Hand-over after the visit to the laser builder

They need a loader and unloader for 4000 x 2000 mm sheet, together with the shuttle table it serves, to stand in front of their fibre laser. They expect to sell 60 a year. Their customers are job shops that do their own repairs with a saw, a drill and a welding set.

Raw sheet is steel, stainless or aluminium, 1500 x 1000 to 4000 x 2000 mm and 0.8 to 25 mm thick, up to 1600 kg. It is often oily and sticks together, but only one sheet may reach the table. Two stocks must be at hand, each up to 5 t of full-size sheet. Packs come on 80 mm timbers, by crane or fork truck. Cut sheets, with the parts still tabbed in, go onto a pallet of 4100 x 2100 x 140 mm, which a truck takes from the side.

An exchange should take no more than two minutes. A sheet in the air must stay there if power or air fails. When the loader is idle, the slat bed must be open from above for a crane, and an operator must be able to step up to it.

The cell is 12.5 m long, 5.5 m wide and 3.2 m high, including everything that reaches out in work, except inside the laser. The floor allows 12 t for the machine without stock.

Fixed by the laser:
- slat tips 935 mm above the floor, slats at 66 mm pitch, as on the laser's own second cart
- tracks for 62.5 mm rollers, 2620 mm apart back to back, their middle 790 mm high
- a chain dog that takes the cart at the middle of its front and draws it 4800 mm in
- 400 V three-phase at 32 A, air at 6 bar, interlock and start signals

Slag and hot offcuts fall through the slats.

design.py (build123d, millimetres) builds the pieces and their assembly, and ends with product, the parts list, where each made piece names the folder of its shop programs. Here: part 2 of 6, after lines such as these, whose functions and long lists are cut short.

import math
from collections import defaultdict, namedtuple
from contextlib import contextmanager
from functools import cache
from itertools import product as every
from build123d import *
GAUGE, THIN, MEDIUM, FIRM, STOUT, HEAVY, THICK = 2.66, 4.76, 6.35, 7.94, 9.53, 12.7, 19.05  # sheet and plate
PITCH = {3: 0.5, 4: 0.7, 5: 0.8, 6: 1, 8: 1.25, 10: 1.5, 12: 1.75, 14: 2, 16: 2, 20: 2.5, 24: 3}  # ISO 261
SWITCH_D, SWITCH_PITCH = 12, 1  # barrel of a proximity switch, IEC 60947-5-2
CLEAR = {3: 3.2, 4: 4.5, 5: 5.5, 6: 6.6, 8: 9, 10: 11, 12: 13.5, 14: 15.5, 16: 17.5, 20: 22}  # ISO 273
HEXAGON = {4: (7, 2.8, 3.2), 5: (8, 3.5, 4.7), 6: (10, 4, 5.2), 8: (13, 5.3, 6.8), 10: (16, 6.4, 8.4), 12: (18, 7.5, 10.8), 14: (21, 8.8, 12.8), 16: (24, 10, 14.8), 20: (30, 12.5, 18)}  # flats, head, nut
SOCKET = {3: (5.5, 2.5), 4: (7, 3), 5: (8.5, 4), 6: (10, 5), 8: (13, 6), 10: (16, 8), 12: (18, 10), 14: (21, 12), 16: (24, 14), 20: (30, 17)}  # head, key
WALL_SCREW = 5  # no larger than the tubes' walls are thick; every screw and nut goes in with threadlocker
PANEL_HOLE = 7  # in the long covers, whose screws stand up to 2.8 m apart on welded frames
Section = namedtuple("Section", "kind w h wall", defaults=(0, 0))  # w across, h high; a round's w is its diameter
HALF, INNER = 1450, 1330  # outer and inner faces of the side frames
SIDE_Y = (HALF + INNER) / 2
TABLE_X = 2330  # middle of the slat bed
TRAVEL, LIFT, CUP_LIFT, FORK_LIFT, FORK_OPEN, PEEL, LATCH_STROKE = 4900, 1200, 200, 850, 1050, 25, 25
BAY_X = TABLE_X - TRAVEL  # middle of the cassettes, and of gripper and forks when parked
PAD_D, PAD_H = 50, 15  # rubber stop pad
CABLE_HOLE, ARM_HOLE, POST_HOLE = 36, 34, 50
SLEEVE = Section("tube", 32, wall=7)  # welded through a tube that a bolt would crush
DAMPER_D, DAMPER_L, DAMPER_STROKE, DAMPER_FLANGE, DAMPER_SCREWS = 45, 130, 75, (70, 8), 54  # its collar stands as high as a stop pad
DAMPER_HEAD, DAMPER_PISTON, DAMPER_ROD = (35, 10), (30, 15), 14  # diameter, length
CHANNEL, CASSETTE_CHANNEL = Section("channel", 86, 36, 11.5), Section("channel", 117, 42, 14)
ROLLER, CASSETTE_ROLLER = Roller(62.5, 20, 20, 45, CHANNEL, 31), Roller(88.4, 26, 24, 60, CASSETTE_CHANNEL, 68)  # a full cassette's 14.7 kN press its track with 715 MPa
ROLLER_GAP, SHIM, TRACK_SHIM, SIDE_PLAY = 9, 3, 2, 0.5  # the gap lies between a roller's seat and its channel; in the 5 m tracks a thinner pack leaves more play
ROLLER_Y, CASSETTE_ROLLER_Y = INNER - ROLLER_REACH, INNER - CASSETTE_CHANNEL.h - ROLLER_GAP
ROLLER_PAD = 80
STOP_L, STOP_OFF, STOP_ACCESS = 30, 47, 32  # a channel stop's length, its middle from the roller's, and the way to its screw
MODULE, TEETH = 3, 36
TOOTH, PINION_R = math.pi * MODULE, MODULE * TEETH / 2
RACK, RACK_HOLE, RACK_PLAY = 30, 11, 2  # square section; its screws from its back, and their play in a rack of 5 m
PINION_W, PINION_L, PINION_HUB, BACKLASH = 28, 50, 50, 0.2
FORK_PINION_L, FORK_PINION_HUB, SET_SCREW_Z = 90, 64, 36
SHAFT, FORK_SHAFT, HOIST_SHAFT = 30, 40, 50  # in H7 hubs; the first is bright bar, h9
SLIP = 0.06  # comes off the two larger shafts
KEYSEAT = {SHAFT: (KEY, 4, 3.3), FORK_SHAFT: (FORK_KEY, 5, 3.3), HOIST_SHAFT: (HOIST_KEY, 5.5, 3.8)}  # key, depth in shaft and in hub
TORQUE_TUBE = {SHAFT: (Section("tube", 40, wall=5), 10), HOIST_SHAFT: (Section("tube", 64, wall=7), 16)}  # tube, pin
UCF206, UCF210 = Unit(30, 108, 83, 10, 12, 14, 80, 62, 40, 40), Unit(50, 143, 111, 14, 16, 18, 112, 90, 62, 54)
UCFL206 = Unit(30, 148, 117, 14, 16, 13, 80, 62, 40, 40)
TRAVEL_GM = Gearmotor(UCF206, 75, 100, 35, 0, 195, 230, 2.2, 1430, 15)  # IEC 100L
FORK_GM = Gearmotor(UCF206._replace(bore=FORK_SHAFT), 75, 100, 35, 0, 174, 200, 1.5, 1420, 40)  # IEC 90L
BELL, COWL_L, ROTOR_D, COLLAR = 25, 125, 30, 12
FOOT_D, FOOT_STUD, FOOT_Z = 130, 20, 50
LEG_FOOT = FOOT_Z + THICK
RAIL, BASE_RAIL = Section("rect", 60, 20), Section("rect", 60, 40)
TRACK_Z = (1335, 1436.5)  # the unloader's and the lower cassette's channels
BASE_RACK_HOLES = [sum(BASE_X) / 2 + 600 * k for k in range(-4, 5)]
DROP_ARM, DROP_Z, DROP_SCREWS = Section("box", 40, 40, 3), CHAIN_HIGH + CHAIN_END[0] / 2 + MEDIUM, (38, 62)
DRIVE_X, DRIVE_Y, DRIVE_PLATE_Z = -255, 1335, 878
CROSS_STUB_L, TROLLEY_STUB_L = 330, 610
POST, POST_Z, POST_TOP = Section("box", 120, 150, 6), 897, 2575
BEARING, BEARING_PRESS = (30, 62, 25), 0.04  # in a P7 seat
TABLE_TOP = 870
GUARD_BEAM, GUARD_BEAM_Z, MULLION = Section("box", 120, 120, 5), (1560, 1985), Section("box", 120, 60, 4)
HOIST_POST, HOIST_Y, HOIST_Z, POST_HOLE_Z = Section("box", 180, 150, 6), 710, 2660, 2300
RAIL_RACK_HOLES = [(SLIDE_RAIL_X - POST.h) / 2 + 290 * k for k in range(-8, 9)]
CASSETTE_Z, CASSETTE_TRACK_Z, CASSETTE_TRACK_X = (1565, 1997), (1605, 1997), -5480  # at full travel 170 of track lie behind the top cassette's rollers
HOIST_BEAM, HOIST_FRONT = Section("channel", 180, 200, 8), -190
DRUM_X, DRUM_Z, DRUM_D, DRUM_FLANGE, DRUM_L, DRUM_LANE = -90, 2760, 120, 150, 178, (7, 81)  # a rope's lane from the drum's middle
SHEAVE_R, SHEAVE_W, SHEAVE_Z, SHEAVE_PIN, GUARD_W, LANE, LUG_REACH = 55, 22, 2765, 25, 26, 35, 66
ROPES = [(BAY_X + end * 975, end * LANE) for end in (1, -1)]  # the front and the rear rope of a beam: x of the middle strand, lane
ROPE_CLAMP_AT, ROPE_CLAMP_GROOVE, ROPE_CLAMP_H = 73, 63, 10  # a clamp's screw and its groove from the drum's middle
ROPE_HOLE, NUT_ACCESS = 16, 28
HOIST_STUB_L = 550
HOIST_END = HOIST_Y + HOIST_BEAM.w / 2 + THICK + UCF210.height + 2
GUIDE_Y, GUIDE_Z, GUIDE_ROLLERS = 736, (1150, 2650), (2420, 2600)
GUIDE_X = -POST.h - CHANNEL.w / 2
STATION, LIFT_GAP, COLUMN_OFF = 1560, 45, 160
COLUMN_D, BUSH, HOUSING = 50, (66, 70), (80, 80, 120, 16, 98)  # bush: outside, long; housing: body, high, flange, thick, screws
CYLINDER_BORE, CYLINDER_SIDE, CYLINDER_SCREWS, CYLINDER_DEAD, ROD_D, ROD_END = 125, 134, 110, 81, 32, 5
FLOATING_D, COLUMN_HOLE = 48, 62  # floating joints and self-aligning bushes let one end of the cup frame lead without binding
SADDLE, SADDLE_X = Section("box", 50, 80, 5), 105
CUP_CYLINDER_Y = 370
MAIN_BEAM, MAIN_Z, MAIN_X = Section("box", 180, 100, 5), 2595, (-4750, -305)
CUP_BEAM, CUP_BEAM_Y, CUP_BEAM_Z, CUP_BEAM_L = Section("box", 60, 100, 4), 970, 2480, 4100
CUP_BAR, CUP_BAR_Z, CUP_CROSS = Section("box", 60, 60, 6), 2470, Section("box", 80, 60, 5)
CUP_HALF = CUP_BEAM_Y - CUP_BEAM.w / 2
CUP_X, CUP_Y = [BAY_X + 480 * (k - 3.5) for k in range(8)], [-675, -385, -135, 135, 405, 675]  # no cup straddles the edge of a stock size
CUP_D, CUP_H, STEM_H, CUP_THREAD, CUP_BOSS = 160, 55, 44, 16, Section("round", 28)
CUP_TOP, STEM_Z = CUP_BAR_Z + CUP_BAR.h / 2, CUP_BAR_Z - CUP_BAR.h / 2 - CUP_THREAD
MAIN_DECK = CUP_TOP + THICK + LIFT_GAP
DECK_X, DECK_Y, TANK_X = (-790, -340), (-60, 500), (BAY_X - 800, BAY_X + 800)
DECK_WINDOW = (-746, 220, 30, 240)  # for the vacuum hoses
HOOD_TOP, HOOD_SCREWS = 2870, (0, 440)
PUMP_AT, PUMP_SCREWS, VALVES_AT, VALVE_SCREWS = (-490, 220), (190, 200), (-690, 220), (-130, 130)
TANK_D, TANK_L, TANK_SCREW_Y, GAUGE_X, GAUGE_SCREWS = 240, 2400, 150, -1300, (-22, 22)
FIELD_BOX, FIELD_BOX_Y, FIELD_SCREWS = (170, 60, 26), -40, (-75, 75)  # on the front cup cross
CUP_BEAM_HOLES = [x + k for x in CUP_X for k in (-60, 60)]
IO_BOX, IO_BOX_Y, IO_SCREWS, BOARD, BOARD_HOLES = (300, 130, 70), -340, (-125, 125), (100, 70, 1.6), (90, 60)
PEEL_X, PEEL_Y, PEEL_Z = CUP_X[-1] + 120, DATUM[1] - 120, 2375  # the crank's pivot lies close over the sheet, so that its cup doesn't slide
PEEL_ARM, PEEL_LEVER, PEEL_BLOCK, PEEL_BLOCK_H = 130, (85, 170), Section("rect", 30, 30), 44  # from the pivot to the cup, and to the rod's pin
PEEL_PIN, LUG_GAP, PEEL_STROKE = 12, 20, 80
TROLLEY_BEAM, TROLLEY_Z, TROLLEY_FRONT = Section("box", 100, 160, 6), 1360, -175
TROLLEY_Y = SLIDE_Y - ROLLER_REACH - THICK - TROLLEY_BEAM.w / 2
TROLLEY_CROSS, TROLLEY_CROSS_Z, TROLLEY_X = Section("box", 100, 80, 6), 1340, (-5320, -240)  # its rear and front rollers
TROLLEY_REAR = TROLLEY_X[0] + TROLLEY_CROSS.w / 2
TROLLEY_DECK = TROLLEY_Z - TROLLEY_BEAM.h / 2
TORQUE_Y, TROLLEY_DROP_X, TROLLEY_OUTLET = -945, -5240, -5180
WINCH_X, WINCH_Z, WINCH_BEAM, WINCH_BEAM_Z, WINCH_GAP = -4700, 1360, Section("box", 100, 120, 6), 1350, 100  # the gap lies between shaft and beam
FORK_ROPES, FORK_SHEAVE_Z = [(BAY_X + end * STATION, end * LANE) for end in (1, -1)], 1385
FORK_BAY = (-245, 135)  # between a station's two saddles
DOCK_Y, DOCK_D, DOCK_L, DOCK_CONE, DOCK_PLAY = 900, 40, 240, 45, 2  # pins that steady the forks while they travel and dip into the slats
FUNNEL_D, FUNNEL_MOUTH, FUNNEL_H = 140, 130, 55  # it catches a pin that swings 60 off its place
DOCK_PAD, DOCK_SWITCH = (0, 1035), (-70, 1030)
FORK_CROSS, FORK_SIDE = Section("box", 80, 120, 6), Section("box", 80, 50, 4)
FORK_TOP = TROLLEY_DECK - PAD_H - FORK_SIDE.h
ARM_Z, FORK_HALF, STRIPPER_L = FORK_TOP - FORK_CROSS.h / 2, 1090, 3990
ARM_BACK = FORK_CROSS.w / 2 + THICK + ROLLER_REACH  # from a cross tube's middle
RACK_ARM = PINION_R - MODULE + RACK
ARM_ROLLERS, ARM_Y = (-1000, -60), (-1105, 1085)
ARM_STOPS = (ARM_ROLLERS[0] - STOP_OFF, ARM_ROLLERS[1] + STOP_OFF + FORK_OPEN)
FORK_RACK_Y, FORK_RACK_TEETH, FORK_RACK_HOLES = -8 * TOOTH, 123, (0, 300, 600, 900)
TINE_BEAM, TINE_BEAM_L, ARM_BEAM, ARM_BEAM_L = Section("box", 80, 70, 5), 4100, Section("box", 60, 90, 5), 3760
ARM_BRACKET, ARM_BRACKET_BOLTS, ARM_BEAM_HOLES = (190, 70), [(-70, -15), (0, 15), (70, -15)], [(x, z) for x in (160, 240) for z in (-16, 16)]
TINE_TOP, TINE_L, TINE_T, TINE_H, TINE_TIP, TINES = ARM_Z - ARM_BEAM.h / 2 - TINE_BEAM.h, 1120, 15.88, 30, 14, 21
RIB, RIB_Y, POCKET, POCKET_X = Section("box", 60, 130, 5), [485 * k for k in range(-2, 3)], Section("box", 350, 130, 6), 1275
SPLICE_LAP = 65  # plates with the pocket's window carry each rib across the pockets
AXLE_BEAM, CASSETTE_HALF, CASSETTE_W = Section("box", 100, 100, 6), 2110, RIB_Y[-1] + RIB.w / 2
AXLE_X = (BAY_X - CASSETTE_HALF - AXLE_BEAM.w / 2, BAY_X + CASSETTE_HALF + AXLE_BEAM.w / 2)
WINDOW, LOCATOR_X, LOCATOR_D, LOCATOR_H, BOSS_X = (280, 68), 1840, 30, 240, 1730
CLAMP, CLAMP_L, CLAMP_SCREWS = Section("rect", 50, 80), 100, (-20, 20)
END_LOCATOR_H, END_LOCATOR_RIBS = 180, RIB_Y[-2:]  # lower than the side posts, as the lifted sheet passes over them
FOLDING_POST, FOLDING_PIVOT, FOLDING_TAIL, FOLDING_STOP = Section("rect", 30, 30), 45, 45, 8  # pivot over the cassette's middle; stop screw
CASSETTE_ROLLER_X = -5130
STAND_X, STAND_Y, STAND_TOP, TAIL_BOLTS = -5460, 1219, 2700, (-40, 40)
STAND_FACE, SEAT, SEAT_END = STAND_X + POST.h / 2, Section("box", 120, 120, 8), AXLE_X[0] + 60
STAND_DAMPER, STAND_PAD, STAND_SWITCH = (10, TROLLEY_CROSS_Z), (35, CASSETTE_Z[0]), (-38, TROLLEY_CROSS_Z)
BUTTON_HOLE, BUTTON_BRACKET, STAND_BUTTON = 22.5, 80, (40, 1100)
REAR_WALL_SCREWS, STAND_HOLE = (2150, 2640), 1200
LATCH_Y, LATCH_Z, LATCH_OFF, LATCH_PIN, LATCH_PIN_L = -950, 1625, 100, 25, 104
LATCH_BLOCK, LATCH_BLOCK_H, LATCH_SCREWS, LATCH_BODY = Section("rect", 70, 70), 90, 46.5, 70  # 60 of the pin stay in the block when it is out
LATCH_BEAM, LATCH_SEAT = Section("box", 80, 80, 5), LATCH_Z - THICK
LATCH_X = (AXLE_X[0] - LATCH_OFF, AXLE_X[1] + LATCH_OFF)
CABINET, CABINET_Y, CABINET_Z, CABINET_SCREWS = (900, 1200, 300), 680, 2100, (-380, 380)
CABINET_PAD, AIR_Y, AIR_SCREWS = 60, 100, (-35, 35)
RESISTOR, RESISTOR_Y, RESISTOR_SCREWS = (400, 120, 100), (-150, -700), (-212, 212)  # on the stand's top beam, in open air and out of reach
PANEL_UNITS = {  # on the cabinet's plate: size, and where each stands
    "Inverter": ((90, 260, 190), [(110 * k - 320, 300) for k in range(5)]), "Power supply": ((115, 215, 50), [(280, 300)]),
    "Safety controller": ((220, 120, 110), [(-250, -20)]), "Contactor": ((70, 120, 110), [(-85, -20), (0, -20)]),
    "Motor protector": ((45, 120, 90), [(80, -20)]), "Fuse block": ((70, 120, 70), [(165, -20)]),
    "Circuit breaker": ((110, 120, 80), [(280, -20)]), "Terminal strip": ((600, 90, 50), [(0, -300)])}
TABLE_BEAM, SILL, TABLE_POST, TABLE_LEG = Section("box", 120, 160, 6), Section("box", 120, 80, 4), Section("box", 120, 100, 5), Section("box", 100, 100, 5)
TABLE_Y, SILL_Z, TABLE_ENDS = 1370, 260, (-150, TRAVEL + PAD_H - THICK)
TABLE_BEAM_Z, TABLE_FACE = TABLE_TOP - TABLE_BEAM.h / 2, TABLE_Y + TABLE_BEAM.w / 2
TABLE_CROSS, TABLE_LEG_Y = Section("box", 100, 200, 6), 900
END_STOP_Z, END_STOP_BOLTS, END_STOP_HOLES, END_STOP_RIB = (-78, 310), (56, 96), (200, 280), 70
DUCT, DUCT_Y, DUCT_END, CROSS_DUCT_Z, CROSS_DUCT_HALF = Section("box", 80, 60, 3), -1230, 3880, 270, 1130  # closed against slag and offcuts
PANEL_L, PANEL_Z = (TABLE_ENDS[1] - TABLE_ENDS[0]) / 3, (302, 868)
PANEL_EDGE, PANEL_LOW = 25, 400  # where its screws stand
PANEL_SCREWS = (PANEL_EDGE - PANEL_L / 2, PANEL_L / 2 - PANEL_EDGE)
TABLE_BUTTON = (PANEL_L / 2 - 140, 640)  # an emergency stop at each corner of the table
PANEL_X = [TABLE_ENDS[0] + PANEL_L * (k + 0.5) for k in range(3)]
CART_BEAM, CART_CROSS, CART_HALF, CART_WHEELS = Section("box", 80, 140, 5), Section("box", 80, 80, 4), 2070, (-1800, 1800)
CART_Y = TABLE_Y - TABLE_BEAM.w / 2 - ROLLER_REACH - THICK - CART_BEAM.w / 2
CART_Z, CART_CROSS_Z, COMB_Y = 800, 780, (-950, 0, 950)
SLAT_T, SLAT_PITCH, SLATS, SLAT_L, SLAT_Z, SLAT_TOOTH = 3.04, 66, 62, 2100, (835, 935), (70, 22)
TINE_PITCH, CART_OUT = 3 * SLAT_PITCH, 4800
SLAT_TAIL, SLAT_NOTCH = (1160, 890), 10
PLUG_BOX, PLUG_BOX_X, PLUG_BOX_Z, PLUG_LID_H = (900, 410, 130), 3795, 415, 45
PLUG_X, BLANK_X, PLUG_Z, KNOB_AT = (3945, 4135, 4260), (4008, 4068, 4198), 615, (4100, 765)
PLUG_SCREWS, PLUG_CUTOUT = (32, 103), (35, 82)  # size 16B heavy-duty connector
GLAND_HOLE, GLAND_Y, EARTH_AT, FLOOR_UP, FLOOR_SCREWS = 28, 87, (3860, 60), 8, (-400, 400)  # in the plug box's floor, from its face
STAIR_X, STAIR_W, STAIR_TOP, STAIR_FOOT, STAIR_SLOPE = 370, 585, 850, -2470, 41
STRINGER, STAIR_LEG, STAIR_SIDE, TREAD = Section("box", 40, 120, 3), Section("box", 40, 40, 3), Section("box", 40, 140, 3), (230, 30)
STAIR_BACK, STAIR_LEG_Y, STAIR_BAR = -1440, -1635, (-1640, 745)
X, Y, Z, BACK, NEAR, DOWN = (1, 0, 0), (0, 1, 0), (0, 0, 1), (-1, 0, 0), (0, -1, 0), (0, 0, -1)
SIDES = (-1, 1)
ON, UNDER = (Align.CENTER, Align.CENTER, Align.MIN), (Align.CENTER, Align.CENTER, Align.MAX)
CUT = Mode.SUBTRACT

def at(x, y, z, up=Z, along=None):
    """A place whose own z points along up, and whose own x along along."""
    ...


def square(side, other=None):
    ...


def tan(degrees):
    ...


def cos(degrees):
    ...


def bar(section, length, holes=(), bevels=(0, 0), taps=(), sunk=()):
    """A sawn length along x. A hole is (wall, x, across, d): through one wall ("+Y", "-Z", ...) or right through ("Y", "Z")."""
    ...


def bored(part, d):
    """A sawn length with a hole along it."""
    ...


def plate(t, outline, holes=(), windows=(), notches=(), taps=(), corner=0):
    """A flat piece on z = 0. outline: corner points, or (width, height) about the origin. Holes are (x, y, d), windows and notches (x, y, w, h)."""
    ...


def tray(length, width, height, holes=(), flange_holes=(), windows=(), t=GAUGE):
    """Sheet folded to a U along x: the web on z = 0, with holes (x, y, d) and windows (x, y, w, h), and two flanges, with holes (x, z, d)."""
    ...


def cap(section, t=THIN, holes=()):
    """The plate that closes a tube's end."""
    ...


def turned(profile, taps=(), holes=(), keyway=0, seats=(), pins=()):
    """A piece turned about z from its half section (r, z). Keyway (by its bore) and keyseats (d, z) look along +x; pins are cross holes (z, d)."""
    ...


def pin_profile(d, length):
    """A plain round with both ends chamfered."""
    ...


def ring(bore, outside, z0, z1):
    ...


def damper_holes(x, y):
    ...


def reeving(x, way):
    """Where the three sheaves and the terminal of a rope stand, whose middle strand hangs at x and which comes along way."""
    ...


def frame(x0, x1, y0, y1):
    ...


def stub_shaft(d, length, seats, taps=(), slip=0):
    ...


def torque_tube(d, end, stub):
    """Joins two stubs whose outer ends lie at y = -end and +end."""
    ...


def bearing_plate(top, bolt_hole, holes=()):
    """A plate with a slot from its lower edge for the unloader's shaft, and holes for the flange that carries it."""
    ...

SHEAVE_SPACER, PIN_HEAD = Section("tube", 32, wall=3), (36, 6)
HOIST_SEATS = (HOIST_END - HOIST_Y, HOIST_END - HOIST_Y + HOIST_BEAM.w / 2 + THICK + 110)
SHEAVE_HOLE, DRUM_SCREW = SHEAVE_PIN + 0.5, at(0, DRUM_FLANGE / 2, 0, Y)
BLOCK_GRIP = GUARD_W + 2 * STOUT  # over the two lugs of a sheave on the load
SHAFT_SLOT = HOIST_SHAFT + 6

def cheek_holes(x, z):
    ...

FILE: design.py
def drum_profile():
    """Two lanes between ribs, one for each rope."""
    bore, barrel, rim, half, (inner, outer) = HOIST_SHAFT / 2, DRUM_D / 2, DRUM_FLANGE / 2, DRUM_L / 2, DRUM_LANE
    side = [(rim, inner), (barrel, inner), (barrel, outer), (rim, outer), (rim, half - 1), (rim - 1, half), (bore + 1, half), (bore, half - 1)]
    return [(r, -z) for r, z in reversed(side)] + side


ROPE_CLAMPS = [at(k * DRUM_D / 2, 0, s * ROPE_CLAMP_AT, (k, 0, 0), (0, k * s, 0)) for k in SIDES for s in SIDES]  # two for each rope


def make_drum():
    return turned(drum_profile(), taps=[(place, 8, 14) for place in ROPE_CLAMPS], holes=[(DRUM_SCREW, 10, DRUM_FLANGE / 2)], keyway=HOIST_SHAFT)


def make_hoist_stub():
    return stub_shaft(HOIST_SHAFT, HOIST_STUB_L, HOIST_SEATS, slip=SLIP)


def make_hoist_tube():
    return torque_tube(HOIST_SHAFT, HOIST_END, HOIST_STUB_L)


def make_sheave_spacer(length):
    return bar(SHEAVE_SPACER, length)


def sheave_pin_profile(grip):
    """It ends short of its grip, so that the end screw clamps bearing and guard."""
    (d, head), r, length = PIN_HEAD, SHEAVE_PIN / 2 - 0.015, round(grip) - 0.5
    return [(0, -head), (d / 2 - 1, -head), (d / 2, 1 - head), (d / 2, 0), (r, 0), (r, length - 1), (r - 1, length), (0, length)]


def sheave_pin(grip):
    profile = sheave_pin_profile(grip)
    return turned(profile, taps=[(at(0, 0, profile[-1][1]), 12, 24)])


def make_sheave_pin():
    return sheave_pin(HOIST_BEAM.w)


def make_block_pin():
    return sheave_pin(BLOCK_GRIP)


def make_sheave_lug():
    return plate(STOUT, [(-42, -LUG_REACH), (42, -LUG_REACH), (28, 12), (13, 28), (-13, 28), (-28, 12)], [(0, 0, SHEAVE_HOLE)])


# ======== Cup lift

def make_lift_plate():
    holes = [(0, 0, FLOATING_D + 8), (0, COLUMN_OFF, COLUMN_HOLE)] + [(a, b, CLEAR[12]) for a, b in square(CYLINDER_SCREWS)]
    holes += [(a, COLUMN_OFF + b, 10) for a, b in square(HOUSING[4] / math.sqrt(2))]
    return plate(THICK, frame(-SADDLE_X - 30, SADDLE_X + 30, -80, COLUMN_OFF + 75), holes, corner=10)


def make_lift_foot():
    return plate(THICK, frame(-32, 32, -40, COLUMN_OFF + 40), [(0, y, CLEAR[20]) for y in (0, COLUMN_OFF)], corner=10)


def housing_profile():
    body, high, flange, thick, _ = HOUSING
    seat, step, shoulder = BUSH[0] / 2, high - BUSH[1], COLUMN_HOLE / 2
    return [(shoulder, 0), (flange / 2 - 1, 0), (flange / 2, 1), (flange / 2, thick - 1), (flange / 2 - 1, thick), (body / 2, thick), (body / 2, high - 1), (body / 2 - 1, high),
            (seat + 0.5, high), (seat, high - 0.5), (seat, step), (shoulder, step)]


def make_bush_housing():
    return turned(housing_profile(), holes=[(at(a, b, HOUSING[3]), CLEAR[10], HOUSING[3]) for a, b in square(HOUSING[4] / math.sqrt(2))])


def column_profile():
    return pin_profile(COLUMN_D - 0.06, LIFT_GAP + HOUSING[1] + CUP_LIFT)


def make_cup_column():
    return turned(column_profile(), taps=[(at(0, 0, 0, DOWN), 20, 30)])


# ======== Gripper

SADDLE_HALF, MAIN_LOW = HOIST_Y - MAIN_BEAM.w / 2, MAIN_Z - MAIN_BEAM.h / 2
HEAD_ACCESS = 36


def make_main_beam():
    strands = (("Z", 1, ROPE_HOLE), ("Z", 0, ROPE_HOLE), ("+Z", -1, NUT_ACCESS), ("-Z", -1, CLEAR[12]))
    return bar(MAIN_BEAM, MAIN_X[1] - MAIN_X[0], [(face, x + 2 * k * SHEAVE_R - MAIN_X[0], lane, d) for x, lane in ROPES for face, k, d in strands])


def make_main_cap():
    return cap(MAIN_BEAM, STOUT)


def make_guide_plate():
    back, front = MAIN_X[1] + STOUT, GUIDE_X + 32
    outline = [(back, MAIN_Z - 45), (GUIDE_X - 40, GUIDE_ROLLERS[0] - 35), (front, GUIDE_ROLLERS[0] - 35), (front, MAIN_Z + 45), (back, MAIN_Z + 45)]
    return plate(THICK, outline, [(GUIDE_X, z, ROLLER.stud) for z in GUIDE_ROLLERS])


def make_gripper_saddle():
    return bar(SADDLE, 2 * SADDLE_HALF)


def make_tank_saddle():
    return bar(SADDLE, 2 * SADDLE_HALF, [("+Z", SADDLE_HALF + s * TANK_SCREW_Y, 0, WALL_SCREW) for s in SIDES])


def deck_saddle(face, more=()):
    return bar(SADDLE, 2 * SADDLE_HALF, [(face, SADDLE_HALF + y, 0, WALL_SCREW) for y in (*HOOD_SCREWS, *more)])


def make_front_deck_saddle():
    return deck_saddle("-Y", [IO_BOX_Y + y for y in IO_SCREWS])


def make_rear_deck_saddle():
    return deck_saddle("+Y")


def make_deck():
    holes = [(PUMP_AT[0] + a, PUMP_AT[1] + b, 6) for a, b in square(*PUMP_SCREWS)] + [(VALVES_AT[0], VALVES_AT[1] + y, 6) for y in VALVE_SCREWS]
    return plate(MEDIUM, frame(DECK_X[0] - 12, DECK_X[1] + 12, *DECK_Y), holes, [DECK_WINDOW], corner=8)


def make_pump_hood():
    screw = HOOD_TOP - MAIN_DECK - SADDLE.h / 2
    return tray(DECK_Y[1] - DECK_Y[0], DECK_X[1] - DECK_X[0] + SADDLE.w + 2 * GAUGE, screw + 15, flange_holes=[(y - DECK_Y[0], screw, CLEAR[WALL_SCREW]) for y in HOOD_SCREWS])


def make_cup_beam():
    start = BAY_X - CUP_BEAM_L / 2
    return bar(CUP_BEAM, CUP_BEAM_L, [("+Y", GAUGE_X - start, z, 4) for z in GAUGE_SCREWS] + [("Y", x - start, 0, 12) for x in CUP_BEAM_HOLES])


def make_cup_beam_cap():
    return cap(CUP_BEAM)


def make_cup_bar():
    """It is also the vacuum manifold of its six cups."""
    return bar(CUP_BAR, 2 * CUP_HALF, [("-Z", CUP_HALF + y, 0, CLEAR[CUP_THREAD]) for y in CUP_Y] + [("+Z", CUP_HALF + y, 0, CLEAR[CUP_THREAD]) for y in CUP_Y[2:4]])


def make_cup_boss():
    return bored(bar(CUP_BOSS, CUP_THREAD), CUP_THREAD)


def make_cup_cross():
    screws = [("+Z", CUP_HALF + FIELD_BOX_Y + y, 0, WALL_SCREW) for y in FIELD_SCREWS]
    return bar(CUP_CROSS, 2 * CUP_HALF, screws + [("Z", CUP_HALF + s * (CUP_CYLINDER_Y + k), 0, HEAD_ACCESS) for s in SIDES for k in (0, COLUMN_OFF)])


def make_crank_lug():
    x, z = CUP_X[-1] + CUP_BAR.w / 2 - PEEL_X, CUP_BAR_Z - PEEL_Z
    return plate(STOUT, [(x, z - 25), (-16, -12), (-6, -18), (6, -18), (18, -6), (18, 8), (x + 15, z + 25), (x, z + 25)], [(0, 0, PEEL_PIN)])


def make_cylinder_lug():
    reach = PEEL_Z + PEEL_LEVER[1] - CUP_TOP
    return plate(STOUT, [(0, -18), (reach + 6, -18), (reach + 18, -6), (reach + 18, 6), (reach + 6, 18), (0, 18)], [(reach, 0, PEEL_PIN)])


def make_peeler_crank():
    (x, z), front, low = PEEL_LEVER, PEEL_ARM - PEEL_BLOCK.w / 2, STEM_Z - PEEL_Z
    outline = [(-20, -18), (18, -18), (front, low), (front, low + PEEL_BLOCK_H), (x + 16, z + 18), (x - 16, z + 18), (-20, 12)]
    return plate(THICK, outline, [(0, 0, PEEL_PIN), (x, z, PEEL_PIN)], corner=8)


def make_peeler_block():
    return bored(bar(PEEL_BLOCK, PEEL_BLOCK_H), CUP_THREAD)


PIN_GRIP = LUG_GAP + 2 * STOUT + 0.3


def pivot_profile():
    r = PEEL_PIN / 2 - 0.025
    return [(0, -3), (8.5, -3), (9, -2.5), (9, 0), (r, 0), (r, PIN_GRIP), (4.5, PIN_GRIP), (4.5, PIN_GRIP + 1.15), (r, PIN_GRIP + 1.15), (r, PIN_GRIP + 3.5), (r - 0.5, PIN_GRIP + 4), (0, PIN_GRIP + 4)]


def make_pivot_pin():
    return turned(pivot_profile())


def make_io_board():
    return plate(BOARD[2], BOARD[:2], [(a, b, CLEAR[3]) for a, b in square(*BOARD_HOLES)])


# ======== Unloader

TROLLEY_HALF = TROLLEY_Y - TROLLEY_BEAM.w / 2
TROLLEY_END = INNER - 3
TROLLEY_SEATS = (PINION_L / 2, TROLLEY_END + TORQUE_Y + TRAVEL_GM.neck + TRAVEL_GM.w / 2)
FORK_GEAR_Z = FORK_TOP + THICK + FORK_GM.neck + FORK_GM.w / 2
FORK_SHAFT_L = FORK_GEAR_Z + FORK_GM.w / 2 + COLLAR - ARM_Z + PINION_W / 2
FORK_SEATS = (FORK_PINION_L / 2, FORK_SHAFT_L - COLLAR - FORK_GM.w / 2)
FORK_CROSS_X = (-STATION, -RACK_ARM - ARM_BACK, RACK_ARM + ARM_BACK, STATION)
ARM_X = (ARM_BACK - STATION, ARM_BACK + STATION)


def make_trolley_beam_near():
    return bar(TROLLEY_BEAM, TROLLEY_FRONT - TROLLEY_REAR)


def make_trolley_beam_far():
    return bar(TROLLEY_BEAM, TROLLEY_FRONT - TROLLEY_REAR, [("-Z", TROLLEY_DROP_X - TROLLEY_REAR, 0, ARM_HOLE), ("-Y", TROLLEY_OUTLET - TROLLEY_REAR, 0, POST_HOLE)])


def make_trolley_cap():
    return cap(TROLLEY_BEAM, STOUT, damper_holes(0, 0))


def make_trolley_cross():
    return bar(TROLLEY_CROSS, 2 * (ROLLER_Y - THICK))


def make_trolley_saddle():
    return bar(SADDLE, 2 * TROLLEY_HALF)


def make_winch_beam():
    return bar(WINCH_BEAM, 2 * TROLLEY_HALF)


def make_winch_cheek():
    """Its slot lets the whole drive down into the bay."""
    half = 75
    return plate(THICK, frame(-85, WINCH_GAP, -half, half), cheek_holes(0, 0), notches=[(0, -half, SHAFT_SLOT, 2 * half)], corner=6)


def make_sheave_plate():
    low, deck = TROLLEY_DECK + 10, TROLLEY_DECK + SADDLE.h - 10
    pins = reeving(0, 1)[::2]
    outline = [(FORK_BAY[0], low), (FORK_BAY[1], low), (FORK_BAY[1], deck), (pins[1] + 25, FORK_SHEAVE_Z + 30), (pins[0] - 25, FORK_SHEAVE_Z + 30), (FORK_BAY[0], deck)]
    return plate(FIRM, outline, [(x, FORK_SHEAVE_Z, SHEAVE_HOLE) for x in pins])


def make_dock_plate():
    return plate(THICK, frame(*FORK_BAY, DOCK_Y - FUNNEL_D / 2 - 10, TROLLEY_HALF), [(0, DOCK_Y, DOCK_D + 2 * DOCK_PLAY), (*DOCK_PAD, 10), (*DOCK_SWITCH, SWITCH_D)], corner=6)


def funnel_profile():
    """Its mouth looks along z."""
    r, throat = FUNNEL_D / 2, DOCK_D / 2 + DOCK_PLAY
    return [(throat, 0), (r - 3, 0), (r, 3), (r, FUNNEL_H - 1), (r - 1, FUNNEL_H), (FUNNEL_MOUTH / 2, FUNNEL_H), (throat, 3)]


def make_dock_funnel():
    return turned(funnel_profile())


def dock_profile():
    r = DOCK_D / 2
    return [(0, 0), (r - 1, 0), (r, 1), (r, DOCK_L - DOCK_CONE), (5, DOCK_L), (0, DOCK_L)]


def make_dock_pin():
    return turned(dock_profile(), taps=[(at(0, 0, 0, DOWN), 20, 42)])


def make_trolley_end():
    return bearing_plate(TROLLEY_CROSS_Z + 45, UCF206.bolt, [(0, TRACK_Z[0], ROLLER.stud)])


def make_torque_plate():
    return bearing_plate(TROLLEY_CROSS_Z - TROLLEY_CROSS.h / 2, CLEAR[10])


def make_trolley_drop_arm():
    return bar(DROP_ARM, TROLLEY_DECK - DROP_Z)


def make_trolley_stub():
    return stub_shaft(SHAFT, TROLLEY_STUB_L, TROLLEY_SEATS)


def make_trolley_tube():
    return torque_tube(SHAFT, TROLLEY_END, TROLLEY_STUB_L)


def make_fork_cross():
    return bar(FORK_CROSS, 2 * FORK_HALF, [(face, FORK_HALF + s * DOCK_Y, 0, d) for s in SIDES for face, d in (("+Z", CLEAR[20]), ("-Z", HEAD_ACCESS))])


def make_rope_bracket():
    """A rope's sheave pulls on one side of the fork cross, and its terminal on the other."""
    _, sheave, _, terminal = reeving(0, 1)
    return plate(THICK, frame(sheave - 50, terminal + 22, -35, 35), [(terminal, 0, CLEAR[12])], corner=8)


def make_fork_drive_cross():
    return bar(FORK_CROSS, 2 * FORK_HALF)


def make_fork_side():
    return bar(FORK_SIDE, STRIPPER_L)


def make_fork_deck():
    return plate(THICK, (2 * FORK_CROSS_X[2] + 40, 140), [(0, 0, FORK_PINION_HUB + 6)] + [(a, b, CLEAR[10]) for a, b in square(UCF206.bolts)], corner=10)


def make_stripper():
    """Its fingers stand between the tines, and push the cut sheet off as they withdraw."""
    low, tall = TINE_TOP - TINE_H, CHANNEL.w + 10
    arms = [(x - CHANNEL.h / 2 + 7, ARM_Z, CHANNEL.h + 24, tall) for x in ARM_X] + [(RACK_ARM + (CHANNEL.h - RACK) / 2, ARM_Z, CHANNEL.h + RACK + 10, tall)]
    tines = [(TINE_PITCH * (k - TINES // 2), low, TINE_T + 8, 2 * TINE_H + 8) for k in range(TINES)]
    return plate(THIN, frame(-STRIPPER_L / 2 - 5, STRIPPER_L / 2 + 5, low, FORK_TOP + 35), windows=arms, notches=tines)


def make_fork_arm():
    return bar(CHANNEL, ARM_Y[1] - ARM_Y[0], [("-Z", y - ARM_Y[0], 0, CLEAR[12]) for y in ARM_STOPS])


def make_rack_arm():
    return bar(CHANNEL, ARM_Y[1] - ARM_Y[0], sunk=[y - ARM_Y[0] for y in FORK_RACK_HOLES])


def make_arm_beam():
    holes = [("-Y", ARM_BEAM_L / 2 + arm + x, z, CLEAR[10]) for arm in ARM_X for x, z in ARM_BRACKET_BOLTS]
    return bar(ARM_BEAM, ARM_BEAM_L, holes + [("-Y", ARM_BEAM_L / 2 + arm - math.copysign(x, arm), z, 14) for arm in ARM_X for x, z in ARM_BEAM_HOLES])


def make_arm_bracket():
    """It stiffens the beam's wall opposite an arm."""
    return plate(HEAVY, ARM_BRACKET, [(x, z, 10) for x, z in ARM_BRACKET_BOLTS], corner=12)


def make_tine_beam():
    return bar(TINE_BEAM, TINE_BEAM_L)


def make_tine():
    return plate(TINE_T, [(0, 0), (0, -TINE_H), (TINE_L - 250, -TINE_H), (TINE_L, 6 - TINE_H), (TINE_L, 6 - TINE_H + TINE_TIP), (TINE_L - 90, 0)])


def fork_shaft_profile():
    r, head, top = (FORK_SHAFT - SLIP) / 2, FORK_SHAFT / 2 + 5, FORK_SHAFT_L
    return [(0, 0), (r - 1, 0), (r, 1), (r, top), (head, top), (head, top + 5), (head - 1, top + 6), (0, top + 6)]


def make_fork_shaft():
    return turned(fork_shaft_profile(), taps=[(at(0, 0, 0, DOWN), 12, 24)], seats=[(FORK_SHAFT, z) for z in FORK_SEATS])


# ======== Cassettes, stand and latches

END_RIB_L = CASSETTE_HALF - POCKET_X - POCKET.w / 2
SEAT_BOLT_Y = STAND_Y - 20


def make_middle_rib():
    return bar(RIB, 2 * POCKET_X - POCKET.w)


def make_end_rib():
    return bar(RIB, END_RIB_L)


def make_pocket():
    """One length lies between each two ribs."""
    return bar(POCKET, RIB_Y[1] - RIB_Y[0] - RIB.w - 2 * HEAVY)


def make_rib_splice():
    return plate(HEAVY, (POCKET.w + 2 * SPLICE_LAP, POCKET.h), windows=[(0, 0, *WINDOW)], corner=10)


def make_pocket_mouth():
    """It is butt welded into the outer rib's web."""
    return plate(HEAVY, (POCKET.w, POCKET.h), windows=[(0, 0, *WINDOW)], corner=4)


AXLE_HALF = CASSETTE_ROLLER_Y - THICK


def make_axle_beam():
    return bar(AXLE_BEAM, 2 * AXLE_HALF, [("Z", AXLE_HALF + s * SEAT_BOLT_Y, 0, SLEEVE.w) for s in SIDES])


def make_axle_end():
    return cap(AXLE_BEAM, THICK, [(0, 0, CASSETTE_ROLLER.stud)])


def make_tow_end():
    half, up = AXLE_BEAM.w / 2 - 2, CASSETTE_TRACK_Z[0] - CASSETTE_Z[0]
    return plate(THICK, frame(-half, half, -half, up + 38), [(0, up, CASSETTE_ROLLER.stud)], corner=10)


def make_cassette_arm():
    z, tail, nose, low = CASSETTE_Z[0], STAND_FACE + PAD_H, AXLE_X[0] + 58, TRACK_Z[1] - 35
    outline = [(nose, z + 58), (tail, z + 30), (tail, z - 30), (CASSETTE_ROLLER_X - 45, low), (CASSETTE_ROLLER_X + 45, low), (nose, z - 70)]
    return plate(THICK, outline, [(CASSETTE_ROLLER_X, TRACK_Z[1], CASSETTE_ROLLER.stud)], corner=10)


def make_locator_block():
    return bar(CLAMP, CLAMP_L, [("Z", CLAMP_L / 2, 0, LOCATOR_D + 0.5)] + [("Y", CLAMP_L / 2, z, 10) for z in CLAMP_SCREWS])


LOCATOR = Section("round", LOCATOR_D)


def make_locator():
    return bar(LOCATOR, LOCATOR_H + (RIB.h + CLAMP.h) / 2 + 5)


def make_end_locator():
    return bar(LOCATOR, END_LOCATOR_H + (RIB.h + CLAMP.h) / 2 + 5)


FOLDING_STOP_OFF = (FOLDING_POST.w + SOCKET[FOLDING_STOP][0]) / 2  # one screw's head stops the post, upright and folded


def make_folding_post():
    return bar(FOLDING_POST, FOLDING_TAIL + RIB.h / 2 - FOLDING_PIVOT + LOCATOR_H, [("Z", FOLDING_TAIL, 0, 12.2)])


def make_post_plate():
    return plate(THICK, frame(-45, 45, -80, 18), [(0, 0, 12)] + [(s * FOLDING_STOP_OFF, -FOLDING_STOP_OFF, FOLDING_STOP) for s in SIDES], corner=8)


def boss_profile():
    return [(8, 0), (17, 0), (17, 24), (25, 24), (25, 31), (24, 32), (8, 32)]


def make_lifting_boss():
    return turned(boss_profile())


def make_latch_eye():
    return plate(HEAVY, frame(0, LATCH_OFF - AXLE_BEAM.w / 2 + 35, -40, 40), windows=[(LATCH_OFF - AXLE_BEAM.w / 2, 0, LATCH_PIN + 2, LATCH_PIN + 6)], corner=4)


def latch_bracket(reach):
    return plate(THICK, [(-45, -45), (reach, -70), (reach, 70), (-45, 45)], [(0, 0, LATCH_PIN + 2)], corner=10)


def make_tow_bracket():
    return latch_bracket(-POST.h + LATCH_BEAM.w - 12 - LATCH_X[1])


def make_park_bracket():
    return latch_bracket(LATCH_X[0] - STAND_X + 45)


def make_latch_beam():
    return bar(LATCH_BEAM, INNER - HOIST_Y - HOIST_POST.w / 2)


def make_latch_block():
    return bored(bar(LATCH_BLOCK, LATCH_BLOCK_H, taps=[(at(LATCH_BLOCK_H, a, b, X), 6, 14) for a, b in square(LATCH_SCREWS)]), LATCH_PIN)


def latch_pin_profile():
    r = LATCH_PIN / 2 - 0.03
    return [(0, 0), (r - 0.5, 0), (r, 0.5), (r, LATCH_PIN_L - 4), (r - 3, LATCH_PIN_L), (0, LATCH_PIN_L)]


def make_latch_pin():
    return turned(latch_pin_profile(), taps=[(at(0, 0, 0, DOWN), 12, 20)])


def stand_post(side):
    holes = [("-Z", z - LEG_FOOT, side * y, d) for y, z, d in (*damper_holes(*STAND_DAMPER), (*STAND_PAD, 10), (*STAND_SWITCH, SWITCH_D))]
    return bar(POST, STAND_TOP - LEG_FOOT, holes + [("-Z", z - LEG_FOOT, 0, WALL_SCREW) for z in REAR_WALL_SCREWS] + [("+Z", STAND_HOLE - LEG_FOOT, 0, CABLE_HOLE)])


def make_stand_post_near():
    return stand_post(-1)


def make_stand_post_far():
    return stand_post(1)


STAND_HALF = STAND_Y - POST.w / 2


def make_stand_beam():
    screws = [(AIR_Y, z) for z in AIR_SCREWS] + [(y + k, 0) for y in RESISTOR_Y for k in RESISTOR_SCREWS]
    return bar(GUARD_BEAM, 2 * STAND_HALF, [("+Y", STAND_HALF + CABINET_Y + y, 0, CLEAR[10]) for y in CABINET_SCREWS] + [("+Y", STAND_HALF + y, z, WALL_SCREW) for y, z in screws])


def make_button_bracket():
    return plate(THIN, (BUTTON_BRACKET, BUTTON_BRACKET), [(0, 0, BUTTON_HOLE)], corner=6)


def make_cabinet_pad():
    return plate(HEAVY, (CABINET_PAD, CABINET_PAD), [(0, 0, 10)], corner=7)


def make_stand_lug():
    return plate(THICK, frame(STAND_Y + POST.w / 2, HALF - 2, -78, 78), [(SIDE_Y, z, CLEAR[16]) for z in TAIL_BOLTS] + [(SIDE_Y, 0, 20)], corner=4)


def make_stand_foot_plate():
    return plate(THICK, (POST.w + 16, POST.h + 16), [(0, 0, FOOT_STUD)], corner=12)


def make_cassette_seat():
    return bar(SEAT, SEAT_END - STAND_FACE, [("+Z", AXLE_X[0] - STAND_FACE, s * (SEAT_BOLT_Y - STAND_Y), CLEAR[16]) for s in SIDES])


def make_nut_plate():
    return plate(THICK, (ROLLER_PAD, ROLLER_PAD), [(0, s * (SEAT_BOLT_Y - STAND_Y), 16) for s in SIDES], corner=10)


def make_rear_wall():
    return plate(GAUGE, frame(-STAND_Y - 45, STAND_Y + 45, REAR_WALL_SCREWS[0] - 80, STAND_TOP), [(s * STAND_Y, z, PANEL_HOLE) for s in SIDES for z in REAR_WALL_SCREWS], corner=4)


def unit_screws(size, spot):
    return [(spot[0], spot[1] + s * (size[1] / 2 - 8)) for s in SIDES]


PLATE_SCREWS = square(CABINET[0] - 200, CABINET[1] - 300)

def make_cabinet_plate():
    holes = [(*p, 5) for size, spots in PANEL_UNITS.values() for spot in spots for p in unit_screws(size, spot)]
    return plate(THIN, (CABINET[0] - 140, CABINET[1] - 240), holes + [(a, b, CLEAR[8]) for a, b in PLATE_SCREWS], corner=5)


# ======== Shuttle table, plug box and stair

TABLE_L = TABLE_ENDS[1] - TABLE_ENDS[0]
TABLE_HALF = TABLE_Y - TABLE_BEAM.w / 2
CART_INNER = CART_Y - CART_BEAM.w / 2
CART_STOP = TABLE_X + CART_WHEELS[0] - STOP_OFF
DUCT_Z, CROSS_DUCT_X = SILL_Z - (SILL.h + DUCT.h) / 2, TABLE_ENDS[0] - DUCT.w / 2
SILL_TOP, PLUG_MIDDLE = SILL_Z + SILL.h / 2, PLUG_BOX_X + PLUG_BOX[0] / 2
STRINGER_L = STAIR_TOP / cos(STAIR_SLOPE)
STRINGER_Y = STAIR_FOOT + STRINGER.h / 2 / cos(STAIR_SLOPE)  # its middle at the floor
STAIR_SIDE_Y = STRINGER_Y + (STAIR_TOP - STAIR_SIDE.h / 2) * tan(STAIR_SLOPE) + STRINGER.h / 2 / cos(STAIR_SLOPE)


def make_table_beam():
    screws = [("+Y", x + k - TABLE_ENDS[0], 0, WALL_SCREW) for x in PANEL_X for k in PANEL_SCREWS]
    return bar(TABLE_BEAM, TABLE_L, screws + [("Y", CART_STOP - TABLE_ENDS[0], 0, STOP_ACCESS)])


def make_table_cap():
    return cap(TABLE_BEAM, THICK, [(y, z, 16) for y, z in square(*END_STOP_BOLTS)])


def make_end_stop():
    holes = [(y, z, CLEAR[16]) for y, z in square(*END_STOP_BOLTS)] + [*damper_holes(0, END_STOP_HOLES[0]), (0, END_STOP_HOLES[1], SWITCH_D)]
    return plate(THICK, frame(-TABLE_BEAM.w / 2, TABLE_BEAM.w / 2, *END_STOP_Z), holes, corner=10)


def make_end_stop_rib():
    low, top, knee = END_STOP_Z[0] + 10, END_STOP_Z[1] - 10, END_STOP_BOLTS[1] / 2
    return plate(HEAVY, [(0, low), (20, low), (END_STOP_RIB, knee - 40), (END_STOP_RIB, knee + 40), (15, top), (0, top)])


def make_cable_duct():
    return bar(DUCT, DUCT_END - TABLE_ENDS[0])


def make_cross_duct():
    return bar(DUCT, 2 * CROSS_DUCT_HALF)


def make_table_rail():
    return bar(RAIL, TABLE_L)


def make_sill():
    return bar(SILL, TABLE_L)


def make_table_post():
    screws = [("+Y", PANEL_LOW - SILL_TOP, s * PANEL_EDGE, WALL_SCREW) for s in SIDES]
    return bar(TABLE_POST, TABLE_TOP - TABLE_BEAM.h - SILL_TOP, screws)


def make_table_cross():
    return bar(TABLE_CROSS, 2 * TABLE_HALF)


def make_table_leg():
    return bar(TABLE_LEG, SILL_Z - SILL.h / 2 - LEG_FOOT)


def make_table_channel():
    return bar(CHANNEL, TABLE_L, [("-Z", CART_STOP - TABLE_ENDS[0], 0, CLEAR[12])])


def table_panel(*more):
    screws = [(x, z, PANEL_HOLE) for x in PANEL_SCREWS for z in (PANEL_LOW, TABLE_BEAM_Z)]
    return plate(GAUGE, frame(1 - PANEL_L / 2, PANEL_L / 2 - 1, *PANEL_Z), [*screws, *more], corner=3)


def make_table_panel():
    return table_panel()


def make_end_panel():
    return table_panel((*TABLE_BUTTON, BUTTON_HOLE))


def make_cart_beam():
    return bar(CART_BEAM, 2 * (CART_HALF + CART_BEAM.w))


def make_cart_end():
    return bar(CART_BEAM, 2 * CART_INNER)


def make_cart_lug():
    """The dog on the laser's exchange chain takes it, and holds the cart against its stops while it is loaded."""
    return plate(THICK, [(0, -90), (130, -45), (130, 45), (0, 90)], windows=[(85, 0, 42, 50)], corner=8)


def make_cart_cross():
    return bar(CART_CROSS, 2 * CART_INNER)


def make_slat_comb():
    slots = [(SLAT_PITCH * (k + 0.5), TABLE_TOP, SLAT_T + 0.2, 2 * (TABLE_TOP - SLAT_Z[0])) for k in range(SLATS // 2)]
    return plate(GAUGE, frame(0.5, CART_HALF, CART_CROSS_Z + CART_CROSS.h / 2, TABLE_TOP), notches=slots)


def make_slat():
    """The sheet lies on the tips of its teeth; its notches straddle the combs, from which it lifts out."""
    (pitch, deep), (seat, top), half = SLAT_TOOTH, SLAT_Z, SLAT_L / 2
    teeth = [p for k in range(SLAT_L // pitch) for x in [half - pitch * (k + 0.5)] for p in ((x + 1.5, top), (x - 1.5, top), (x - pitch / 2, top - deep))]
    end = [(SLAT_TAIL[0], seat - SLAT_NOTCH), SLAT_TAIL, (half, SLAT_TAIL[1]), (half, top - deep)]
    outline = [(-x, z) for x, z in end[-2::-1]] + end + teeth
    return plate(SLAT_T, outline, notches=[(y, seat - SLAT_NOTCH, GAUGE + 0.6, 2 * SLAT_NOTCH) for y in COMB_Y])


def make_plug_box():
    """Upright, its x is the height and its y runs along the table."""
    z, floor = PLUG_Z - PLUG_BOX_Z, [(FLOOR_UP + STOUT / 2, x, PANEL_HOLE) for x in FLOOR_SCREWS]
    places = [x - PLUG_MIDDLE for x in (*PLUG_X, *BLANK_X)]
    holes = [(z + b, x + a, CLEAR[4]) for x in places for a, b in square(*PLUG_SCREWS)] + [(KNOB_AT[1] - PLUG_BOX_Z, KNOB_AT[0] - PLUG_MIDDLE, BUTTON_HOLE)]
    return tray(PLUG_BOX[1], PLUG_BOX[0], PLUG_BOX[2], holes + floor, windows=[(z, x, *PLUG_CUTOUT[::-1]) for x in places])


def make_plug_box_floor():
    half, holes = PLUG_BOX[0] / 2 - GAUGE - 0.5, [(x - PLUG_MIDDLE, GLAND_Y, GLAND_HOLE) for x in PLUG_X] + [(EARTH_AT[0] - PLUG_MIDDLE, EARTH_AT[1], WALL_SCREW)]
    return plate(STOUT, frame(-half, half, GAUGE, PLUG_BOX[2] - 0.5), holes, taps=[(at(x, GAUGE, STOUT / 2, NEAR), WALL_SCREW, 10) for x in FLOOR_SCREWS], corner=5)


def make_plug_box_lid():
    return tray(PLUG_BOX[0], PLUG_BOX[2], PLUG_LID_H)


def make_lid_end():
    return plate(GAUGE, (PLUG_BOX[2] - 2 * GAUGE, PLUG_LID_H - GAUGE), corner=3)


def make_blank_plate():
    return plate(GAUGE, (52, 122), [(x, z, CLEAR[4]) for x, z in square(*PLUG_SCREWS)], corner=4)


def make_stringer():
    return bar(STRINGER, STRINGER_L, bevels=(-STAIR_SLOPE, -STAIR_SLOPE))


def make_stair_side():
    return bar(STAIR_SIDE, STAIR_BACK - STAIR_SIDE_Y, bevels=(STAIR_SLOPE, 0))


def make_stair_leg():
    return bar(STAIR_LEG, STAIR_TOP - STAIR_SIDE.h)


def make_stair_bar():
    return bar(STAIR_LEG, STAIR_W)


def make_tread():
    return tray(STAIR_W, TREAD[0], TREAD[1], [(STAIR_W / 2 + 40 * i, 40 * j, 16) for i in range(-6, 7) for j in range(-2, 3)])


# ======== Bought parts

BOUGHT = {}  # for each function: its entry in the parts list
STEEL, ZINC, BLACK, SILVER, BLUE = "bright steel", "zinc steel", "black plastic", "#c3c6c9 paint", "#2c4f9c paint"


def sold(name, material, finish, grams, *threads):
    return {"bought": name, "material": material, "finish": finish, "grams": round(grams), "threads": list(threads)}


def bought(*entry):
    def listed(make):
        BOUGHT[make] = sold(*entry)
        return make
    return listed


def male(d, z0, z1, pitch=None):
    return {"male": True, "d": d, "pitch": pitch or PITCH[d], "from": [0, 0, z0], "to": [0, 0, z1]}


def female(d, z0, z1, x=0, y=0, pitch=None):
    return {"male": False, "d": d, "pitch": pitch or PITCH[d], "from": [x, y, z0], "to": [x, y, z1]}


def side_thread(d, r0, r1, z):
    return {"male": False, "d": d, "pitch": PITCH[d], "from": [0, r0, z], "to": [0, r1, z]}


def stack(*steps, bore=0):
    """A stepped round from (diameter, z0, z1), bottom to top."""
    outline = [p for d, z0, z1 in steps for p in ((d / 2, z0), (d / 2, z1))]
    return turned([(bore / 2, steps[0][1]), *outline, (bore / 2, steps[-1][2])])


def prism(flats, z0, z1):
    """A hexagon between two heights."""
    with BuildPart(mode=Mode.PRIVATE) as piece:
        with BuildSketch(Plane.XY.offset(z0)):
            RegularPolygon(flats / 2, 6, major_radius=False)
        extrude(amount=z1 - z0)
    return piece.part


def make_screw(standard, d, length):
    """The face that bears on the work lies on z = 0."""
    r, (head, key) = d / 2, SOCKET[d]
    shank = [(0, -length), (r - 0.6, -length), (r, 0.6 - length)]
    top, key, profile = {"ISO4017": (0, 0, [(r, 0)]),
                         "ISO4762": (d, key, [(r, 0), (head / 2, 0), (head / 2, 0.9 * d), (head / 2 - 0.1 * d, d)]),
                         "ISO7380": (0.55 * d, 0.65 * d, [(r, 0), (0.875 * d, 0), (0.875 * d, 0.1 * d), (0.7 * d, 0.35 * d), (0.42 * d, 0.55 * d)]),
                         "ISO10642": (0, 0.62 * d, [(r, -0.62 * d), (1.12 * d, 0)]),
                         "ISO4026": (0, 0.5 * d, [(r, 0)])}[standard]
    with BuildPart() as screw:
        add(turned([*shank, *profile, (0, top)]))
        add(prism(key, top - 0.4 * d, top), mode=CUT) if key else add(prism(HEXAGON[d][0], 0, HEXAGON[d][1]))
    return screw.part


def make_nut(d):
    with BuildPart() as nut:
        add(prism(HEXAGON[d][0], 0, HEXAGON[d][2]))
        Hole(d / 2)
    return nut.part


def make_e_clip():
    return plate(1.1, (17, 17), [(0, 0, 9)], notches=[(0, 8.5, 7.7, 17)], corner=8)


def make_key(bore):
    w, h, length = KEYSEAT[bore][0]
    with BuildPart() as key:
        with BuildSketch():
            SlotOverall(length, w)
        extrude(amount=h)
    return key.part


def make_spring_pin(bore):
    tube, d = TORQUE_TUBE[bore]
    with BuildPart() as pin:
        Cylinder(d / 2, tube.w)
        Cylinder(0.3 * d, tube.w, mode=CUT)
        Box(d, 1.2, tube.w, align=(Align.MIN, Align.CENTER, Align.CENTER), mode=CUT)
    return pin.part


@bought("levelling foot M20 x 75 with lock nut, steel base 130 with floor anchor, 80 kN", "steel", ZINC, 2000, male(FOOT_STUD, FOOT_Z, 105))
def make_levelling_foot():
    r = FOOT_D / 2
    with BuildPart() as foot:
        add(turned([(0, 0), (r, 0), (r, 12), (r - 8, 16), (24, 20), (FOOT_STUD / 2, 20), (FOOT_STUD / 2, 105), (0, 105)]))
        add(prism(24, 20, 30))
        add(prism(HEXAGON[FOOT_STUD][0], FOOT_Z - HEXAGON[FOOT_STUD][2], FOOT_Z))
    return foot.part


@bought("stop pad 50 x 15 on a steel disc, stud M10", "rubber NBR", "black rubber", 70, male(10, 0, -9))
def make_stop_pad():
    return turned([(0, -9), (5, -9), (5, 0), (PAD_D / 2, 0), (PAD_D / 2, PAD_H - 3), (PAD_D / 2 - 3, PAD_H), (0, PAD_H)])


DAMPER = f"hydraulic shock absorber {DAMPER_D} x {DAMPER_STROKE}, self-compensating, 1130 J, with return spring, square flange and stop collar"
DAMPER_FLOOR = PAD_H - DAMPER_HEAD[1] - DAMPER_STROKE - DAMPER_PISTON[1] - 25  # of its bore


@bought(DAMPER, "steel", "blackened steel", 1400)
def make_damper_body():
    """Its flange seats on z = 0, and the plunger comes out upward."""
    side, thick = DAMPER_FLANGE
    with BuildPart() as body:
        add(plate(thick, (side, side), [(a, b, CLEAR[6]) for a, b in square(DAMPER_SCREWS)], corner=8))
        add(stack((DAMPER_D, -DAMPER_L, 0), (PAD_D, 0, PAD_H)))
        with Locations((0, 0, DAMPER_FLOOR)):
            Cylinder(DAMPER_PISTON[0] / 2 + 0.02, DAMPER_PISTON[1] + DAMPER_STROKE, align=ON, mode=CUT)
            Cylinder(DAMPER_ROD / 2 + 0.02, DAMPER_L, align=ON, mode=CUT)
        with Locations((0, 0, PAD_H)):
            Cylinder(DAMPER_HEAD[0] / 2 + 0.5, DAMPER_HEAD[1] + 1, align=UNDER, mode=CUT)
    return body.part


@bought(DAMPER, "steel", STEEL, 280)
def make_damper_plunger():
    """Pushed right in."""
    piston, head = DAMPER_FLOOR + DAMPER_PISTON[1], PAD_H - DAMPER_HEAD[1]
    return stack((DAMPER_PISTON[0], DAMPER_FLOOR, piston), (DAMPER_ROD, piston, head), (DAMPER_HEAD[0], head, PAD_H))


@bought("inductive proximity switch M12 x 1, 24 V PNP, 8 mm range, with moulded lead", "brass", "chrome", 30, male(SWITCH_D, 0, -35, SWITCH_PITCH))
def make_proximity_switch():
    with BuildPart() as switch:
        add(stack((10, -45, -35), (SWITCH_D, -35, 10)))
        add(prism(17, 0, 4))
    return switch.part


ROLLER_SHANK = 21


def roller_nose(roller):
    """From the stud's shoulder."""
    return ROLLER_GAP + roller.channel.h - roller.channel.wall - SIDE_PLAY - SHIM


def make_roller_stud(roller):
    nose = roller_nose(roller)
    ring_z = nose - 1.5 - roller.w
    with BuildPart() as stud:
        add(stack((roller.stud, -ROLLER_SHANK, 0), (roller.hub, 0, ring_z), (roller.hub - 5, ring_z, nose)))
        add(prism(14, nose - 10, nose), mode=CUT)
    return stud.part


def make_roller_ring(roller):
    z1, r, bore = roller_nose(roller) - 1.5, roller.d / 2, (roller.hub - 5) / 2 + 0.02
    z0 = z1 - roller.w
    return turned([(bore, z0), (r - 1, z0), (r, z0 + 1), (r, z1 - 1), (r - 1, z1), (bore, z1)])


def make_shim(roller, t):
    return ring(roller.stud + 0.2, roller.hub, 0, t)


def rack(teeth, side_holes=(), screw=8, back_taps=()):
    """It begins and ends in the middle of a gap. Its back lies on z = 0."""
    root, pitch_line = RACK - 2.25 * MODULE, RACK - MODULE
    half = lambda z: (TOOTH - BACKLASH) / 4 - (z - pitch_line) * tan(20)
    flanks = [((k + 0.5) * TOOTH + s * half(z), z) for k in range(teeth) for s, z in ((-1, root), (-1, RACK), (1, RACK), (1, root))]
    with BuildPart() as piece:
        side = Wire.make_polygon([(0, 0), (teeth * TOOTH, 0), (teeth * TOOTH, root), *flanks[::-1], (0, root)])
        holes = [Wire.make_circle((screw + RACK_PLAY) / 2, Plane((x, RACK_HOLE, 0))) for x in side_holes]
        extrude(Plane.XZ.offset(-RACK / 2) * Face(side, holes), RACK, NEAR, clean=False)
        if back_taps:
            with Locations(*[(x, 0) for x in back_taps]):
                Cylinder(4, 17, align=ON, mode=CUT)
    return piece.part


BASE_RACK_X, RAIL_RACK_X = TROLLEY_X[0] - 6 * TOOTH, DRIVE_X - 528 * TOOTH
FORK_RACK_TAPS = [y - FORK_RACK_Y for y in FORK_RACK_HOLES]


@bought("rack module 3, 30 x 30 x 5200, hardened teeth, drilled", "steel C45", "blackened steel", 33000)
def make_base_rack():
    return rack(552, [x - BASE_RACK_X for x in BASE_RACK_HOLES])


@bought("rack module 3, 30 x 30 x 5050, hardened teeth, drilled", "steel C45", "blackened steel", 31900)
def make_rail_rack():
    return rack(536, [x - RAIL_RACK_X for x in RAIL_RACK_HOLES], 6)


@bought("rack module 3, 30 x 30 x 1160, hardened teeth, tapped", "steel C45", "blackened steel", 7300, *[female(8, 0, 17, x) for x in FORK_RACK_TAPS])
def make_fork_rack():
    return rack(FORK_RACK_TEETH, back_taps=FORK_RACK_TAPS)


def flange_bolts(unit):
    return [(s * unit.bolts / 2, 0) for s in SIDES] if unit is UCFL206 else square(unit.bolts)


def make_bearing_housing(unit):
    """With the insert's outer ring and seals. Its back seats on z = 0."""
    ear = (unit.side - unit.bolts) / 2
    with BuildPart() as housing:
        with BuildSketch():
            if unit is UCFL206:
                Polygon(*[(a * x, b * y) for a, b in ((1, 1), (-1, 1), (-1, -1), (1, -1)) for x, y in ((unit.bolts / 2 + 6, ear - 1.3), (16, unit.hub / 2 - 3.4))[::a * b]], align=None)
                Circle(unit.hub / 2)
                with Locations(*flange_bolts(unit)):
                    Circle(ear)
            else:
                RectangleRounded(unit.side, unit.side, ear)
            with Locations(*flange_bolts(unit)):
                Circle(unit.hole / 2, mode=CUT)
        extrude(amount=unit.flange)
        with Locations((0, 0, unit.flange)):
            Cone(unit.hub / 2 - 1, unit.hub / 2 - 4, unit.height - unit.flange - 9, align=ON)
        Cylinder(unit.seat / 2, 8, align=ON, mode=CUT)
        Hole(unit.ring / 2 + 0.02)
    return housing.part


def grub_place(unit):
    return at(0, unit.ring / 2, unit.height - 4.5, Y)


def make_bearing_insert(unit):
    with BuildPart() as insert:
        add(ring(unit.bore, unit.ring, 2, unit.height))
        with Locations(grub_place(unit)):
            Cylinder(3, unit.ring / 2, align=UNDER, mode=CUT)
    return insert.part


WHEEL_BEARING = "sealed spherical roller bearing BS2-2206-2RS, 30 x 62 x 25"


@bought(WHEEL_BEARING, "bearing steel 100Cr6", STEEL, 95)
def make_wheel_bearing_inner():
    return ring(BEARING[0], 40, 0, BEARING[2])


@bought(WHEEL_BEARING, "bearing steel 100Cr6", STEEL, 245)
def make_wheel_bearing_outer():
    return ring(40.04, BEARING[1], 0, BEARING[2])


SPROCKET_SCREW_Z = 18
